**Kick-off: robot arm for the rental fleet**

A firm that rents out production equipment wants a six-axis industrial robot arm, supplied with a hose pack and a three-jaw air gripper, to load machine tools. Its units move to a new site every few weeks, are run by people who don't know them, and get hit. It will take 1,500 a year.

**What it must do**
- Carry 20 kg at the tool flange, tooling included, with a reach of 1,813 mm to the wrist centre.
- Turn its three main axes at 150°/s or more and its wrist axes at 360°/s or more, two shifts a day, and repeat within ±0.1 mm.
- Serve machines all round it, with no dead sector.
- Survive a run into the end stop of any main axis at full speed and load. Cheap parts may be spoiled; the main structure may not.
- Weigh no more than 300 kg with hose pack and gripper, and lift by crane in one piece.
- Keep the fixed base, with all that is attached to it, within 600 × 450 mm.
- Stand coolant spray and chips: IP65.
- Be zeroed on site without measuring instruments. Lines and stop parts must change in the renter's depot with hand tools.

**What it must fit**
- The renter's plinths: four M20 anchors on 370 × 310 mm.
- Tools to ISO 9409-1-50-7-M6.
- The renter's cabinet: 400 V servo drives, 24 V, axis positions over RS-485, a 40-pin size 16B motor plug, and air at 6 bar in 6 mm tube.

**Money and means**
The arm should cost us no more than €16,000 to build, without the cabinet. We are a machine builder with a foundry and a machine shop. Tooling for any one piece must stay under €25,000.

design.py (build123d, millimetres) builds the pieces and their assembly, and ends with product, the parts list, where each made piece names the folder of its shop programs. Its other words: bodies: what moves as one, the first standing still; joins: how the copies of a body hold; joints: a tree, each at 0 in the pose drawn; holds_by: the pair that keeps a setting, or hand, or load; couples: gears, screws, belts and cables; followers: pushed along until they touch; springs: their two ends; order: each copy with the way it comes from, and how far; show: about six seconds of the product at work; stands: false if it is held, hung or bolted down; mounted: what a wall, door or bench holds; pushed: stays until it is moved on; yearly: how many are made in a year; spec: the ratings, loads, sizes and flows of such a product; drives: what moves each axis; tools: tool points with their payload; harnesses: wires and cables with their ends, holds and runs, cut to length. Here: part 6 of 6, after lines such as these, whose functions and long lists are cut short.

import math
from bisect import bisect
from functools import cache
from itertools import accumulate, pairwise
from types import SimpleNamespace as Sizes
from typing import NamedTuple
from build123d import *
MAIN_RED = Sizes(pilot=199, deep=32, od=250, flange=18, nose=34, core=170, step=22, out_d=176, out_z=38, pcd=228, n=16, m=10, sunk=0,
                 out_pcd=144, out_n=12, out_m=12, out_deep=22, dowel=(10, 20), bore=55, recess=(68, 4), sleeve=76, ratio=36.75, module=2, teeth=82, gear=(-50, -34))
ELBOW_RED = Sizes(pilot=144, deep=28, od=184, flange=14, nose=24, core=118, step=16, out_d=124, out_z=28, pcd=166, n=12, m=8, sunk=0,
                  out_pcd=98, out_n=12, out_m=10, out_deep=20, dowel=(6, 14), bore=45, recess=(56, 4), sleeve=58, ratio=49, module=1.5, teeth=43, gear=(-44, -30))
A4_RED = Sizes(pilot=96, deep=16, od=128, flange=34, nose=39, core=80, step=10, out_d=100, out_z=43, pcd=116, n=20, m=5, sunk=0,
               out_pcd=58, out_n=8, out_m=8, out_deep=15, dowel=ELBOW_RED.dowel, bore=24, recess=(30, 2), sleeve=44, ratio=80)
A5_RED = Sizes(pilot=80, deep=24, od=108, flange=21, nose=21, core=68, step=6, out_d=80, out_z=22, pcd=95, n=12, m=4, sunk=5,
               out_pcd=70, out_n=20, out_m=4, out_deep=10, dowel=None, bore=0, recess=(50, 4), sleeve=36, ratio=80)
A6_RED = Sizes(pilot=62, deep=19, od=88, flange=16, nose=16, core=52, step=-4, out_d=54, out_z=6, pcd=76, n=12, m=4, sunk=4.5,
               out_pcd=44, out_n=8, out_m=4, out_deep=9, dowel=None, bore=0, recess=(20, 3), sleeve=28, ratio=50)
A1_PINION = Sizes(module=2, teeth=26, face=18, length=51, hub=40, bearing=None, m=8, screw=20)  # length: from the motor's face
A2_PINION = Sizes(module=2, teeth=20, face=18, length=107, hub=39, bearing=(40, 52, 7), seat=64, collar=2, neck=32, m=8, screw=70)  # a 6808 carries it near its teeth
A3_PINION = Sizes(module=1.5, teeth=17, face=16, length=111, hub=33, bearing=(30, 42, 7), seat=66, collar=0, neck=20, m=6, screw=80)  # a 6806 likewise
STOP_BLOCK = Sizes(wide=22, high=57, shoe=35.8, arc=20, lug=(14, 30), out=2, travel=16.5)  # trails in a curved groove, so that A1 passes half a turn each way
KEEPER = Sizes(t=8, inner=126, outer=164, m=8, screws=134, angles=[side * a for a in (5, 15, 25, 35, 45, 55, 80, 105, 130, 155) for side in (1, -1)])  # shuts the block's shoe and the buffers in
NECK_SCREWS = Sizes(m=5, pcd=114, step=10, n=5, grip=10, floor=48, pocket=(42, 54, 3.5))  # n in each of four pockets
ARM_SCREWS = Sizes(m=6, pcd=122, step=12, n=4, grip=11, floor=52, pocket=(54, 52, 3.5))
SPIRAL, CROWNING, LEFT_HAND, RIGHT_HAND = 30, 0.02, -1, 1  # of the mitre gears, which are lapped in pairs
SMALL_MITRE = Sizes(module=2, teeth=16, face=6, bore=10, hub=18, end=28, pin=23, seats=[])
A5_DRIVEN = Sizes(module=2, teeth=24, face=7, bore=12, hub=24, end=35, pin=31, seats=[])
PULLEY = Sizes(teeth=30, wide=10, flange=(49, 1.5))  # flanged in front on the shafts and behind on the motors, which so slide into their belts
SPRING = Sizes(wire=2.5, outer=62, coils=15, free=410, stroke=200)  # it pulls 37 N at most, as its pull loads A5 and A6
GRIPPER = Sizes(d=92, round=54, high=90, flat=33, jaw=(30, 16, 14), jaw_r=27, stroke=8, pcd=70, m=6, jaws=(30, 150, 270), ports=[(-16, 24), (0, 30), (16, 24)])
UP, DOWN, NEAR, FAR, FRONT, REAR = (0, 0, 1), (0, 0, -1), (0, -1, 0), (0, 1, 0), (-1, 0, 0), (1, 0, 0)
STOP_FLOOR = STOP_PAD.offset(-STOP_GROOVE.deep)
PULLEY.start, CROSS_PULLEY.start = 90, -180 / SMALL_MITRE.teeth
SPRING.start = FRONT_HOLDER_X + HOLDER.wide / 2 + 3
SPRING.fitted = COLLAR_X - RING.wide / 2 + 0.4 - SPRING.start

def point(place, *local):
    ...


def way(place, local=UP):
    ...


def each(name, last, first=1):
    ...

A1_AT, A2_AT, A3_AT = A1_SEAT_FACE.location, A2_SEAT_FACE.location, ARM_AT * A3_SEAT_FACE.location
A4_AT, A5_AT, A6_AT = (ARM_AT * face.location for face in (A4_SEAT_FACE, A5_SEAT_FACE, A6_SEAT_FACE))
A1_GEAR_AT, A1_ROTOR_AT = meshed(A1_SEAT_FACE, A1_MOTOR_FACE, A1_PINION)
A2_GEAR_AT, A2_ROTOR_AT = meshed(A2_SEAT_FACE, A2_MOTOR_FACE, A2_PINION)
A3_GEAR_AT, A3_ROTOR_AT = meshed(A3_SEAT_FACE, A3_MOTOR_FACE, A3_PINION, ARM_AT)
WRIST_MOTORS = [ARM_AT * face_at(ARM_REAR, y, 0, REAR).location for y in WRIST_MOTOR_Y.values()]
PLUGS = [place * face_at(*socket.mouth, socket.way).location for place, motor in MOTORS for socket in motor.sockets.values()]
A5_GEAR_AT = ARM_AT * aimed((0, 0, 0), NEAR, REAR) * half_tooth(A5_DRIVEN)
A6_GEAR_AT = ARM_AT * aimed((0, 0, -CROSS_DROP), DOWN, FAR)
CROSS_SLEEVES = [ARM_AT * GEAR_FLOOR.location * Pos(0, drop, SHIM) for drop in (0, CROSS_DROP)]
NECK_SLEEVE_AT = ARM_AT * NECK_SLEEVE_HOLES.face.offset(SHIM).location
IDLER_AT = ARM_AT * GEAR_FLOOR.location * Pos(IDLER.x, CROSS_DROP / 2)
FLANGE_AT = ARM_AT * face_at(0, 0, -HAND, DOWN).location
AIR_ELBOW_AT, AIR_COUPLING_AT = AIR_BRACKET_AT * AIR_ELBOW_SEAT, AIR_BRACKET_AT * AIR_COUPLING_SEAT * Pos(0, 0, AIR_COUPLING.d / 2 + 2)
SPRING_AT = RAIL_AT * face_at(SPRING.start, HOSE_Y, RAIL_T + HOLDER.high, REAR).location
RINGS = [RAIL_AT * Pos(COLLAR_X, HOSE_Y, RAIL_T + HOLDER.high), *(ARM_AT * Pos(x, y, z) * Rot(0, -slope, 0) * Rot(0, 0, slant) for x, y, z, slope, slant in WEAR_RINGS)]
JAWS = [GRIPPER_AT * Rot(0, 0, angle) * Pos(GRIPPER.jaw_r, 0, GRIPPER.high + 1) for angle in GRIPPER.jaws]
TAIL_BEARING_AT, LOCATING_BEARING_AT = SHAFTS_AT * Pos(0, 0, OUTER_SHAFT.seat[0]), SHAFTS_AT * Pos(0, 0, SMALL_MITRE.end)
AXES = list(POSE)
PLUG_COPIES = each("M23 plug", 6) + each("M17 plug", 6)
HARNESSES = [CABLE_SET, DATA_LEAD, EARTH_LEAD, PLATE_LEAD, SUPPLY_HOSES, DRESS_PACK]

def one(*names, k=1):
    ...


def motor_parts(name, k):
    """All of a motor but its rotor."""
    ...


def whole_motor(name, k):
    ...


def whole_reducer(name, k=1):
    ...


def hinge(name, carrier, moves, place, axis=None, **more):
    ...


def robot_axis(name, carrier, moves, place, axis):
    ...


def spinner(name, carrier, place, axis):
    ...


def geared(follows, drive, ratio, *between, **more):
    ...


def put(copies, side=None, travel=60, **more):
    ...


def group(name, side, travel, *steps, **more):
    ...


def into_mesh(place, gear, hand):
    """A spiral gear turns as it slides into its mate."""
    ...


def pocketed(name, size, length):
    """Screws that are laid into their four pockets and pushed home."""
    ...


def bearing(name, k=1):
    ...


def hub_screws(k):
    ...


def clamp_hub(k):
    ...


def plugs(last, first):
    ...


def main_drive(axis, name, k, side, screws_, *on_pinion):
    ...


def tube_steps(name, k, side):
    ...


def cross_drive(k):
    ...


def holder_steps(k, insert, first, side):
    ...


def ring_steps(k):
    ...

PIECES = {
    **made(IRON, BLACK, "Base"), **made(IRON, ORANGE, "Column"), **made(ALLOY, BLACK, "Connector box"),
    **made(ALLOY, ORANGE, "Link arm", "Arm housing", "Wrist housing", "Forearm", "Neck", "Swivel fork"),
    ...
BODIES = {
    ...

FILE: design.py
    "link arm": [*one("Link arm", "Shoulder cover", "Elbow cover", "Clamp cover", "Elbow reducer carrier", "Elbow cable tube", "Elbow tube O ring"), *each("Link cover screw", 14),
                 *one("Main reducer carrier", "Main cable tube", "Main tube O ring", "Cable clip", "Earth lock washer", "Earth screw", "Port O ring", "Main dowel", k=2), "Clip screw-3", "Small dowel-1",
                 *each("Main carrier screw", 24, 13), *each("Main carrier washer", 12), *each("Elbow carrier screw", 12), *each("Elbow carrier washer", 12), *each("Main tube bush", 4, 3), *each("Elbow tube bush", 2)],
    "arm": [*one("Arm housing", "A3 stop pin", "A3 buffer", "Elbow pilot O ring", "Elbow reducer case", "Elbow O ring", "Elbow lip seal", "Belt cover", "Tail bearing outer", "Wrist housing", "A4 reducer case", "Dress rail",
                 "Rail grommet", "Sensor clip", "Sensor clip screw", "Pipe clamp", "Pipe clamp screw", "Pipe clamp nut",
                 "Air block", "Return spring", "Connector plate", "Sensor socket", "Sensor plug", "Power socket", "Bus socket", "Spare socket"), *each("Drain plug", 8, 6), *each("Fixture plug", 2),
            *one("Sensor socket nut", "Power socket nut", "Earth nut", "Rail carrier", "A3 pinion bearing outer"), *each("Rail joint screw", 2), *each("Earth screw", 5, 4), *each("Earth lock washer", 5, 4),
            *each("Belt", 2), "Cable bracket-1", *each("Cable bracket screw", 2), *one("Air bracket", "Air elbow", "Air elbow screw", "Air coupling", "Air fitting", "Coupling clip"), *each("Air bracket screw", 2),
            *each("Elbow case screw", 12), *motor_parts("Elbow motor", 1), *each("Elbow motor screw", 4), *(part for k in (1, 2, 3) for part in motor_parts("Wrist motor", k)),
            *each("Wrist motor screw", 12), *each("M23 plug", 6, 5), *each("M17 plug", 6), *each("Belt cover screw", 4), *each("Wrist housing screw", 16), *each("A4 case screw", 20),
            *each("Rail screw", 4), *each("Air block screw", 2), *each("Holder foot", 3), *each("Holder cap", 3), *each("Holder screw", 6), *each("Trumpet half", 4),
            *each("End sleeve half", 2), *each("Plate screw", 2), *each("Socket screw", 8)],
    "forearm": [*one("Forearm", "A4 reducer output", "Neck", "Neck sleeve", "A5 reducer case", "Cheek bearing outer", "Neck shim", "Neck lip seal", "Cheek lip seal", "Wave spring", "Tube bearing outer"), *each("Forearm screw", 8), *each("Neck screw", 20),
                *each("Neck sleeve screw", 4), *each("Neck bearing outer", 2), *each("A5 case screw", 12), *each("Forearm washer", 8), "Small dowel-2", *each("Drain plug", 10, 9)],
    "swivel": [*one("Swivel fork", "A5 reducer output", "Wrist cover", "Cheek bearing inner", "Gear cover", "Wrist belt", "A6 reducer case", "Oil plug", "Gauge screw"), *each("Wrist cover screw", 20),
               *each("Cross sleeve", 2), *each("Cross sleeve screw", 8), *each("Cross bearing outer", 4), *each("Gear cover screw", 8), *each("A6 case screw", 12),
               *one("Idler eccentric", "Idler screw", "Idler bearing inner"), *each("Cross shim", 2), *each("Shaft lip seal", 2)],
    "idler": one("Idler bearing outer"),
    "flange": [*one("Tool flange", "A6 reducer output", "Tool dowel", "Hose arm", "Tool adapter", "Gripper web", "Gripper plate", "Locking lever", "Gripper body", "Hose clip"), *each("Flange screw", 8),
               *each("Adapter screw", 4), *each("Bracket screw", 7), *each("Bracket dowel", 3), *each("Diamond pin", 2), "Clamp plate-1", *each("Clamp plate screw", 2),
               *one("Holder foot", "Holder cap", k=4), *each("Holder screw", 8, 7), *each("Tool sleeve half", 2)],
    **{f"jaw {k}": [*one("Gripper jaw", "Finger", "Grip pad", k=k), *each("Finger screw", 2 * k, 2 * k - 1)] for k in (1, 2, 3)},
    **{name: [*each("Ring half", 2 * k, 2 * k - 1), *each("Ring screw", 2 * k, 2 * k - 1)] for k, name in enumerate(("spring collar", "wear ring 1", "wear ring 2"), 1)},
    "A1 gear": ["Main reducer gear-1"], "A1 rotor": ["Main motor rotor-1", *one("A1 pinion", "A1 pinion screw")],
    "A2 gear": ["Main reducer gear-2"], "A2 rotor": ["Main motor rotor-2", *one("A2 pinion", "A2 pinion screw", "A2 pinion bearing inner")],
    "A3 gear": ["Elbow reducer gear-1"], "A3 rotor": one("Elbow motor rotor", "A3 pinion", "A3 pinion screw", "A3 pinion bearing inner"),
    "A4 shaft": [*one("Outer shaft", "A4 reducer input", "A4 pulley", "Tail bearing inner"), "Tube bearing outer-2", *hub_screws(1), *hub_screws(2)],
    "A4 rotor": ["Wrist motor rotor-1", "Motor pulley-1", *hub_screws(4)],
    "A5 input": one("A5 reducer input", "A5 driven gear", "Long spring pin"),
    "A5 shaft": [*one("Middle shaft", "A5 driving gear", "A5 pulley", "Locating bearing outer", "Neck spacer", "Quill nut", "Shaft muff"), *each("Neck bearing inner", 2), *each("Tube bearing inner", 2),
                 *each("Tube circlip", 2), *each("Steady bearing outer", 2), "Shaft lip seal-3", *hub_screws(3), *hub_screws(7), *hub_screws(8)],
    "A5 rotor": ["Wrist motor rotor-2", "Motor pulley-2", *hub_screws(5)],
    "A6 input": ["A6 reducer input-1", "Small mitre gear-2", "Spring pin-4"],
    **{name: [*one("Cross shaft", "Cross mitre gear", "Cross pulley", "Pulley disc", k=k), *each("Disc screw", 4 * k, 4 * k - 3),
              f"Spring pin-{k + 1}", f"Spring pin-{k + 4}", *each("Cross bearing inner", 2 * k, 2 * k - 1)]
       for k, name in ((1, "upper cross shaft"), (2, "lower cross shaft"))},
    "A6 shaft": [*one("Inner shaft", "Small mitre gear", "Spring pin", "Coupling", "Locating bearing inner", "Circlip"), *each("Steady bearing inner", 2), "Wrist motor rotor-3", *hub_screws(6)],
}

SECURED = [*((pin, "Column-1") for pin in ("Stop pin-1", *each("A2 stop pin", 2))), ("A3 stop pin-1", "Arm housing-1")]  # pressed in with retaining compound
GLUED = [*SECURED, *zip(each("A2 buffer", 2), each("A2 stop pin", 2)), ("A3 buffer-1", "A3 stop pin-1"), *((buffer, "Base-1") for buffer in each("Stop buffer", 2)),
         ("Locating bearing outer-1", "A5 driving gear-1"), *((ring, "Middle shaft-1") for ring in each("Steady bearing outer", 2))]
CLAMPED = [("A4 reducer input-1", "Outer shaft-1"), ("A4 pulley-1", "Outer shaft-1"), ("A5 pulley-1", "Middle shaft-1"), ("Shaft muff-1", "A5 driving gear-1"), ("Shaft muff-1", "Middle shaft-1"),
           *zip([*each("Motor pulley", 2), "Coupling-1"], each("Wrist motor rotor", 3)), *(("Hose clip-1", half) for half in each("Tool sleeve half", 2)), ("Coupling clip-1", "Air coupling-1")]
PRESSED = [*SECURED, *((plug, "Arm housing-1") for plug in each("Fixture plug", 2)), ("Main lip seal-1", "Column-1"), ("Main lip seal-2", "Column-1"), ("Elbow lip seal-1", "Arm housing-1"), ("Tool dowel-1", "Tool flange-1"),
           ("Neck lip seal-1", "Neck sleeve-1"), ("Cheek lip seal-1", "Neck-1"), *zip(each("Shaft lip seal", 3), [*each("Cross sleeve", 2), "A5 driving gear-1"]),
           *zip(each("Main dowel", 2) + each("Small dowel", 2), one("Base", "Link arm", "Link arm", "Forearm")),
           *zip(each("Bracket dowel", 3) + each("Diamond pin", 2), one("Gripper web", *["Gripper web", "Gripper plate"] * 2)),
           *((f"{name} tube bush-{k}", f"{name} cable tube-{(k + 1) // 2}") for name, n in (("Main", 4), ("Elbow", 2)) for k in range(1, n + 1)),
           ("A2 pinion bearing inner-1", "A2 pinion-1"), ("A3 pinion bearing inner-1", "A3 pinion-1"), ("Idler bearing inner-1", "Idler eccentric-1"),
           ("Tail bearing inner-1", "Outer shaft-1"), ("Tube bearing inner-1", "Middle shaft-1"), ("Tube bearing outer-2", "A4 pulley-1"),
           ("Cheek bearing outer-1", "Neck-1"), ("Long spring pin-1", "A5 driven gear-1"), ("Long spring pin-1", "A5 reducer input-1"),
           ("Neck bearing outer-1", "Neck sleeve-1"), ("Neck bearing inner-1", "A5 driving gear-1"),
           *((f"Cross bearing {ring}-{k}", f"{seat}-{(k + 1) // 2}") for k in (1, 2, 3, 4) for ring, seat in (("outer", "Cross sleeve"), ("inner", "Cross shaft"))),
           *zip(each("Spring pin", 6), ["Small mitre gear-1", *each("Cross mitre gear", 2), "Small mitre gear-2", *each("Cross pulley", 2)]),
           *zip(each("Spring pin", 6), ["Inner shaft-1", *each("Cross shaft", 2), "A6 reducer input-1", *each("Cross shaft", 2)])]

ORDER = [  # flanges and covers without an O-ring get liquid gasket, and all gear rooms oil, which are no steps here
    put("Base-1"), put("Stop block-1", UP), put(each("Stop buffer", 2), UP), put("Stop keeper-1", UP), put(each("Keeper screw", len(KEEPER.angles)), UP), put("Main dowel-1", UP), *plugs(1, 1),
    put("Bond lock washer-1", UP), put("Bond screw-1", UP), put("Earth lock washer-3", DOWN, 110), put("Earth screw-3", DOWN, 110),
    *group("column", UP, 80, put("Column-1"), put("Stop pin-1", DOWN),
           *(step for k, side in ((1, DOWN), (2, FAR)) for step in (
               put(f"Main lip seal-{k}", side, 80), *group(f"main reducer {k}", side, 80, put(whole_reducer("Main", k)), put(f"Main O ring-{k}", [-v for v in side])),
               put(each("Main case screw", 16 * k, 16 * k - 15), side), *tube_steps("Main", k, side), put(f"Port O ring-{k}", side))),
           put(each("A2 stop pin", 2), FAR), put(each("A2 buffer", 2), FAR), *plugs(5, 2)),
    put(each("Main carrier screw", 12), DOWN, 270),
    *main_drive("A1", "Main motor", 1, UP, each("Main motor screw", 4)), *main_drive("A2", "Main motor", 2, NEAR, each("Main motor screw", 8, 5), put(bearing("A2 pinion"), NEAR, 80)),
    *group("link arm", FAR, 60, put("Link arm-1"), put(["Main dowel-2", "Small dowel-1"], NEAR)), put(each("Main carrier washer", 12), FAR, 130), put(each("Main carrier screw", 24, 13), FAR, 130),
    put("Earth lock washer-2", FAR, 80), put("Earth screw-2", FAR, 80),
    *group("arm", NEAR, 60, put("Arm housing-1"), put("Elbow lip seal-1", FAR, 80), *group("elbow reducer", FAR, 80, put(whole_reducer("Elbow")), put("Elbow O ring-1", NEAR)),
           put(each("Elbow case screw", 12), FAR), *tube_steps("Elbow", 1, FAR), put("A3 stop pin-1", FAR), put("A3 buffer-1", FAR), *plugs(7, 6), put("Fixture plug-1", FRONT), put("Fixture plug-2", REAR),
           put("Cable bracket-1", DOWN), put(each("Cable bracket screw", 2), DOWN), put("Earth lock washer-4", NEAR), put("Earth screw-4", NEAR),
           put("Air bracket-1", NEAR), put("Air bracket screw-1", NEAR), put("Air elbow-1", NEAR), put("Air elbow screw-1", NEAR),
           *group("air coupling", NEAR, 60, put("Air coupling-1"), *(put(copy, way(AIR_COUPLING_AT, FAR), 30) for copy in one("Coupling clip", "Air fitting"))), put("Air bracket screw-2", NEAR)),
    put(each("Elbow carrier washer", 12), FAR, 110), put(each("Elbow carrier screw", 12), FAR, 110),
    *main_drive("A3", "Elbow motor", 1, NEAR, each("Elbow motor screw", 4), put(bearing("A3 pinion"), FAR)),
    put("Wrist housing-1", FRONT), *plugs(8, 8), *pocketed("Wrist housing screw", ARM_SCREWS, 25),
    *group("A4 drive", FRONT, 480, put("Outer shaft-1"), put(bearing("Tail"), REAR), put(whole_reducer("A4"), FRONT), clamp_hub(1)),
    put(each("A4 case screw", 20), FRONT), *group("forearm", FRONT, 60, put("Forearm-1"), put("Small dowel-2", REAR)), put(each("Forearm washer", 8), FRONT, 300), put(each("Forearm screw", 8), FRONT, 300),
    *group("wrist", FRONT, 800, put("Neck-1"), *plugs(10, 9), put("Neck shim-1", REAR),
           *group("quill", REAR, 170, put("Neck sleeve-1"), put(bearing("Neck"), FRONT), put("Neck lip seal-1", FRONT), put("Neck spacer-1", REAR, 110),
                  put("A5 driving gear-1", FRONT, 150),  # the press backs the inner ring through the spacer
                  put("Wave spring-1", REAR), put(bearing("Neck", 2), REAR), put("Quill nut-1", REAR), put("Shaft lip seal-3", FRONT),
                  *group("inner shaft", FRONT, 930, put("Inner shaft-1"), put("Circlip-1", FRONT), put(bearing("Locating"), FRONT), put("Small mitre gear-1", FRONT), put("Spring pin-1", UP))),
           put(each("Neck sleeve screw", 4), REAR),
           *group("middle shaft", REAR, 770, put("Middle shaft-1"), put(bearing("Steady"), FRONT, 180), put(bearing("Steady", 2), REAR, 180),
                  *(put(copies, FRONT, 250) for copies in ("Tube circlip-2", bearing("Tube"), "Tube circlip-1")), put("Shaft muff-1", FRONT), clamp_hub(8)),
           clamp_hub(7), put("Cheek lip seal-1", FAR), put(bearing("Cheek"), FAR),
           *group("A5 drive", NEAR, 70, put(whole_reducer("A5")), put("A5 driven gear-1", FAR), put("Long spring pin-1", way(A5_GEAR_AT, FAR)), **into_mesh(A5_GEAR_AT, A5_DRIVEN, RIGHT_HAND)),
           put(each("A5 case screw", 12), NEAR),
           put("Swivel fork-1", DOWN, 140), put("Wrist cover-1", NEAR), put(each("Wrist cover screw", 20), NEAR), put(one("Oil plug", "Gauge screw"), NEAR),
           put(each("Cross shim", 2), FAR), *cross_drive(1), *cross_drive(2), put(each("Cross sleeve screw", 8), FAR), put("Wrist belt-1", FAR),
           *group("idler", FAR, 60, put("Idler eccentric-1"), put(bearing("Idler"), FAR)), put("Idler screw-1", FAR),
           put(each("Pulley disc", 2), FAR), put(each("Disc screw", 8), FAR), put("Gear cover-1", FAR), put(each("Gear cover screw", 8), FAR),
           *group("A6 drive", DOWN, 60, put(whole_reducer("A6")), put("Small mitre gear-2", UP), put("Spring pin-4", way(A6_GEAR_AT, FAR)), **into_mesh(A6_GEAR_AT, SMALL_MITRE, LEFT_HAND)),
           put(each("A6 case screw", 12), DOWN),
           put("Tool flange-1", DOWN), put(each("Flange screw", 8), DOWN)),
    *pocketed("Neck screw", NECK_SCREWS, 20),
    {"group": "A4 pulley", "steps": [put("A4 pulley-1"), put(bearing("Tube", 2), REAR)]},
    *(step for k, pulley in enumerate(("@A4 pulley", "A5 pulley-1"), 1) for step in (put(pulley, REAR, 100), clamp_hub(k + 1), put(f"Belt-{k}", path=[[PULLEY.wide, 0, 0], [0, 0, 100]]))),  # a belt comes folded through the hatch
    *(step for k, hub in enumerate([*each("Motor pulley", 2), "Coupling-1"], 1) for step in group(f"A{k + 3} motor", REAR, 60, put(whole_motor("Wrist motor", k)), put(hub, FRONT), clamp_hub(k + 3))),
    put(each("Wrist motor screw", 12), REAR, 190), put("Belt cover-1", UP), put(each("Belt cover screw", 4), UP),
    put("Tool dowel-1", DOWN), *group("hose arm", DOWN, 60, put("Hose arm-1"), put("Clamp plate-1", FRONT), put(each("Clamp plate screw", 2), REAR, 20)),
    *group("bracket", DOWN, 40, put("Gripper web-1"), put("Bracket dowel-1", UP), put(["Bracket dowel-2", "Diamond pin-1"], FRONT), put("Tool adapter-1", UP), put(each("Bracket screw", 2), UP),
           *group("gripper plate", FRONT, 20, put("Gripper plate-1"), put(["Bracket dowel-3", "Diamond pin-2"], REAR)), put(each("Bracket screw", 4, 3), FRONT, 30)),
    put(each("Adapter screw", 4), DOWN),
    *group("gripper", REAR, 60, put(["Gripper body-1", *each("Gripper jaw", 3)]),
           put(each("Finger", 3), REAR), put(each("Finger screw", 6), REAR, 70), *(put(f"Grip pad-{k}", way(jaw, REAR)) for k, jaw in enumerate(JAWS, 1))),
    put(each("Bracket screw", 7, 5), FRONT), put("Locking lever-1", FRONT),
    *group("rail", UP, 60, put("Rail carrier-1"), put("Dress rail-1", UP), put(each("Rail joint screw", 2), UP), put("Rail grommet-1", UP),
           put("Pipe clamp-1", DOWN), put("Pipe clamp screw-1", UP), put("Pipe clamp nut-1", DOWN), put("Sensor clip-1", UP), put("Sensor clip screw-1", UP)),
    put(each("Rail screw", 4), UP), put("Air block-1", UP), put(each("Air block screw", 2), UP),
    *group("connector plate", NEAR, 60, put("Connector plate-1"), put(one("Sensor socket", "Power socket", "Bus socket", "Spare socket"), NEAR),
           put(one("Sensor socket nut", "Power socket nut"), FAR), put(each("Socket screw", 8), NEAR), put("Earth screw-5", NEAR), put("Earth lock washer-5", FAR), put("Earth nut-1", FAR)),
    put(each("Plate screw", 2), NEAR), put("Sensor plug-1", NEAR),
    *(put(copy, way(place), 14) for copy, place in zip(PLUG_COPIES, PLUGS)),
    *group("connector box", REAR, 60, put("Connector box-1"), put(one("Entry frame", "Box grommet"), FRONT), put(each("Entry screw", 4), FRONT)),  # on the A1 loop, drawn out of the base's window
    put(each("Box screw", 4), REAR, 120), put("Motor inlet-1", NEAR), put(each("Inlet screw", 4), NEAR), put("Motor insert-1", NEAR), put(each("Insert screw", 4), NEAR),
    put([*one("Data inlet", "Sensor inlet", "Bus inlet"), *each("Air inlet", 2)], FAR), put("Resolver board-1", REAR, 100), put(each("Board screw", 4), REAR, 100),
    put("Earth lock washer-1", REAR, 100), put("Earth screw-1", REAR, 100),
    put("Base clip-1", DOWN, 110), put("Clip screw-1", DOWN, 110), put("Cable clip-1", path=[[0, -3, 0], [0, 0, -11.5], [0, -70, 0]]), put("Clip screw-2", NEAR, 80),
    put(["Entry frame-2", "Column grommet-1"], NEAR), put(each("Entry screw", 8, 5), NEAR), put("Cable clip-2", FAR, 80), put("Clip screw-3", FAR, 80),
    put("Lid seal-1", REAR), put("Box lid-1", REAR), put(each("Lid screw", 4), REAR),
    put(one("Shoulder cover", "Elbow cover", "Clamp cover"), FAR), put(each("Link cover screw", 14), FAR), put("Sole cover-1", DOWN), put(each("Sole cover screw", 4), DOWN),
    *holder_steps(1, "Trumpet half", 1, UP), *holder_steps(2, "Trumpet half", 3, UP), *holder_steps(3, "End sleeve half", 1, UP), *holder_steps(4, "Tool sleeve half", 1, FRONT), put("Hose clip-1", DOWN, 20),
    put("Return spring-1", UP, 90), *ring_steps(1), *ring_steps(2), *ring_steps(3),  # the spring is threaded on the hose first, and the rings close round it
]

JAW_JOINTS = ["jaw 1", "jaw 2", "jaw 3"]

product = {
    "name": "Six-axis industrial robot, 20 kg, 1813 mm reach, with dress pack and gripper",
    "yearly": 1500,
    "pieces": PIECES,
    "bodies": BODIES,
    "joins": [[*pair, how] for how, pairs in (("press", PRESSED), ("glue", GLUED), ("clamp", CLAMPED)) for pair in pairs],  # lip seals, rubber plugs, spring pins and dowels are sold oversize and drawn at their bores' size
    "joints": [
        robot_axis("A1", "base", "column", A1_AT, UP), robot_axis("A2", "column", "link arm", A2_AT, NEAR), robot_axis("A3", "link arm", "arm", A3_AT, NEAR),
        robot_axis("A4", "arm", "forearm", A4_AT, REAR), robot_axis("A5", "forearm", "swivel", A5_AT, NEAR), robot_axis("A6", "swivel", "flange", A6_AT, DOWN),
        spinner("A1 gear", "column", A1_AT, UP), spinner("A1 rotor", "column", A1_ROTOR_AT, UP), spinner("A2 gear", "column", A2_AT, NEAR), spinner("A2 rotor", "column", A2_ROTOR_AT, NEAR),
        spinner("A3 gear", "arm", A3_AT, NEAR), spinner("A3 rotor", "arm", A3_ROTOR_AT, NEAR), spinner("A4 shaft", "arm", TAIL_BEARING_AT, REAR), spinner("A4 rotor", "arm", WRIST_MOTORS[0], REAR),
        spinner("A5 input", "forearm", A5_AT, NEAR), spinner("A5 shaft", "forearm", NECK_SLEEVE_AT, REAR), spinner("A5 rotor", "arm", WRIST_MOTORS[1], REAR),
        spinner("A6 input", "swivel", A6_AT, DOWN), spinner("lower cross shaft", "swivel", CROSS_SLEEVES[1], FAR), spinner("upper cross shaft", "forearm", CROSS_SLEEVES[0], FAR),
        spinner("A6 shaft", "forearm", NECK_SLEEVE_AT, REAR), spinner("idler", "swivel", IDLER_AT, FAR),
        {"name": "hose pull", "type": "slide", "on": "arm", "moves": "spring collar", "at": RINGS[0].position, "axis": FRONT, "range": [0, SPRING.stroke], "holds_by": "load"},
        *(hinge(f"wear ring {k}", "swivel", f"wear ring {k}", RINGS[k], way(RINGS[k], REAR), slack=True) for k in (1, 2)),
        hinge("stop block", "base", "stop block", STOP_FLOOR.location, range=[-STOP_BLOCK.travel, STOP_BLOCK.travel]),
        *({"name": f"jaw {k}", "type": "slide", "on": "flange", "moves": f"jaw {k}", "at": jaw.position, "axis": way(jaw, REAR), "range": [-3, GRIPPER.stroke - 3]} for k, jaw in enumerate(JAWS, 1)),
    ],
    "springs": [{"copy": "Return spring-1", "from": ["arm", point(SPRING_AT, 0, 0, 0)], "to": ["spring collar", point(SPRING_AT, 0, 0, SPRING.fitted)]}],
    "followers": [{"joint": "stop block", "between": ["Stop block-1", "Stop pin-1"], "pushed": True}],
    "couples": [
        geared("A1 gear", "A1", MAIN_RED.ratio, "Main reducer gear-1", "Main reducer carrier-1", unit=True),
        geared("A1 rotor", "A1 gear", -MAIN_RED.teeth / A1_PINION.teeth, "A1 pinion-1", "Main reducer gear-1"),
        geared("A2 gear", "A2", -MAIN_RED.ratio, "Main reducer gear-2", "Main reducer carrier-2", unit=True),
        geared("A2 rotor", "A2 gear", -MAIN_RED.teeth / A2_PINION.teeth, "A2 pinion-1", "Main reducer gear-2"),
        geared("A3 gear", "A3", ELBOW_RED.ratio, "Elbow reducer gear-1", "Elbow reducer carrier-1", unit=True),
        geared("A3 rotor", "A3 gear", -ELBOW_RED.teeth / A3_PINION.teeth, "A3 pinion-1", "Elbow reducer gear-1"),
        geared("A4 shaft", "A4", -A4_RED.ratio, "A4 reducer input-1", "A4 reducer output-1", unit=True),
        {"follows": "A4 rotor", "drive": "A4 shaft", "between": ["Motor pulley-1", "A4 pulley-1"], "belt": "Belt-1"},
        geared("A5 input", "A5", -A5_RED.ratio, "A5 reducer input-1", "A5 reducer output-1", unit=True),
        geared("A5 shaft", "A5 input", -1, "A5 driving gear-1", "A5 driven gear-1"),
        {"follows": "A5 rotor", "drive": "A5 shaft", "between": ["Motor pulley-2", "A5 pulley-1"], "belt": "Belt-2"},
        geared("A6 input", "A6", -A6_RED.ratio, "A6 reducer input-1", "A6 reducer output-1", unit=True),
        geared("lower cross shaft", "A6 input", -1, "Cross mitre gear-2", "Small mitre gear-2"),
        {"follows": "upper cross shaft", "drive": "lower cross shaft", "between": ["Cross pulley-1", "Cross pulley-2"], "belt": "Wrist belt-1"},
        {"follows": "idler", "drive": "lower cross shaft", "between": ["Idler bearing outer-1", "Cross pulley-2"], "belt": "Wrist belt-1", "crossed": True},
        geared("A6 shaft", "upper cross shaft", -1, "Small mitre gear-1", "Cross mitre gear-1"),
    ],
    "drives": [  # rated: the lesser of the reducer's rating and the motor's torque through gearing of 82% (70% in the wrist)
        {"joint": "A1", "by": ["Main motor stator-1", "Main motor rotor-1"], "rated": 900, "peak": 1500, "speed": 200, "brake": True},
        {"joint": "A2", "by": ["Main motor stator-2", "Main motor rotor-2"], "rated": 1170, "peak": 2200, "speed": 175, "brake": True},
        {"joint": "A3", "by": ["Elbow motor stator-1", "Elbow motor rotor-1"], "rated": 410, "peak": 800, "speed": 190, "brake": True},
        {"joint": "A4", "by": ["Wrist motor stator-1", "Wrist motor rotor-1"], "rated": 78, "peak": 178, "speed": 430, "brake": True},
        {"joint": "A5", "by": ["Wrist motor stator-2", "Wrist motor rotor-2"], "rated": 78, "peak": 178, "speed": 430, "brake": True, "with": "A4"},
        {"joint": "A6", "by": ["Wrist motor stator-3", "Wrist motor rotor-3"], "rated": 25, "peak": 56, "speed": 630, "brake": True, "with": "A4"},  # and with A5
        *({"joint": f"jaw {k}", "by": ["Gripper body-1", f"Gripper jaw-{k}"], "rated": 330, "peak": 330, "speed": 80} for k in (1, 2, 3)),  # one piston moves all three
    ],
    "tools": [{"on": "Tool flange-1", "at": FLANGE_AT.position, "payload_kg": 20}],
    "harnesses": HARNESSES,
    "order": ORDER,
    "show": [
        {"move": {"A1": 40, "A2": 62, "A3": -38, "A5": -24, "A6": -25, **dict.fromkeys(JAW_JOINTS, -3)}, "seconds": 1.4},
        {"move": {"A2": 80, "A3": -42, "A5": -38}, "seconds": 0.7},
        {"move": dict.fromkeys(JAW_JOINTS, 5), "seconds": 0.3},
        {"move": {"A1": -150, "A2": 50, "A3": -56, "A4": 30, "A5": -30, "A6": 30}, "seconds": 1.8},
        {"move": {"A2": 74, "A3": -62, "A4": 0, "A5": -12, "A6": 0}, "seconds": 0.7},
        {"move": dict.fromkeys(JAW_JOINTS, -3), "seconds": 0.3},
        {"move": dict.fromkeys(AXES + JAW_JOINTS, 0), "seconds": 1.4},
    ],
    "stands": False,
    "mounted": ["Base-1"],
    "spec": {"grams": 259000, "mates": [["Tool flange-1", "PCD 50"]],
             "loads": [{"on": "Tool flange-1", "newtons": 200, "way": DOWN, "at": FLANGE_AT.position}]},
}
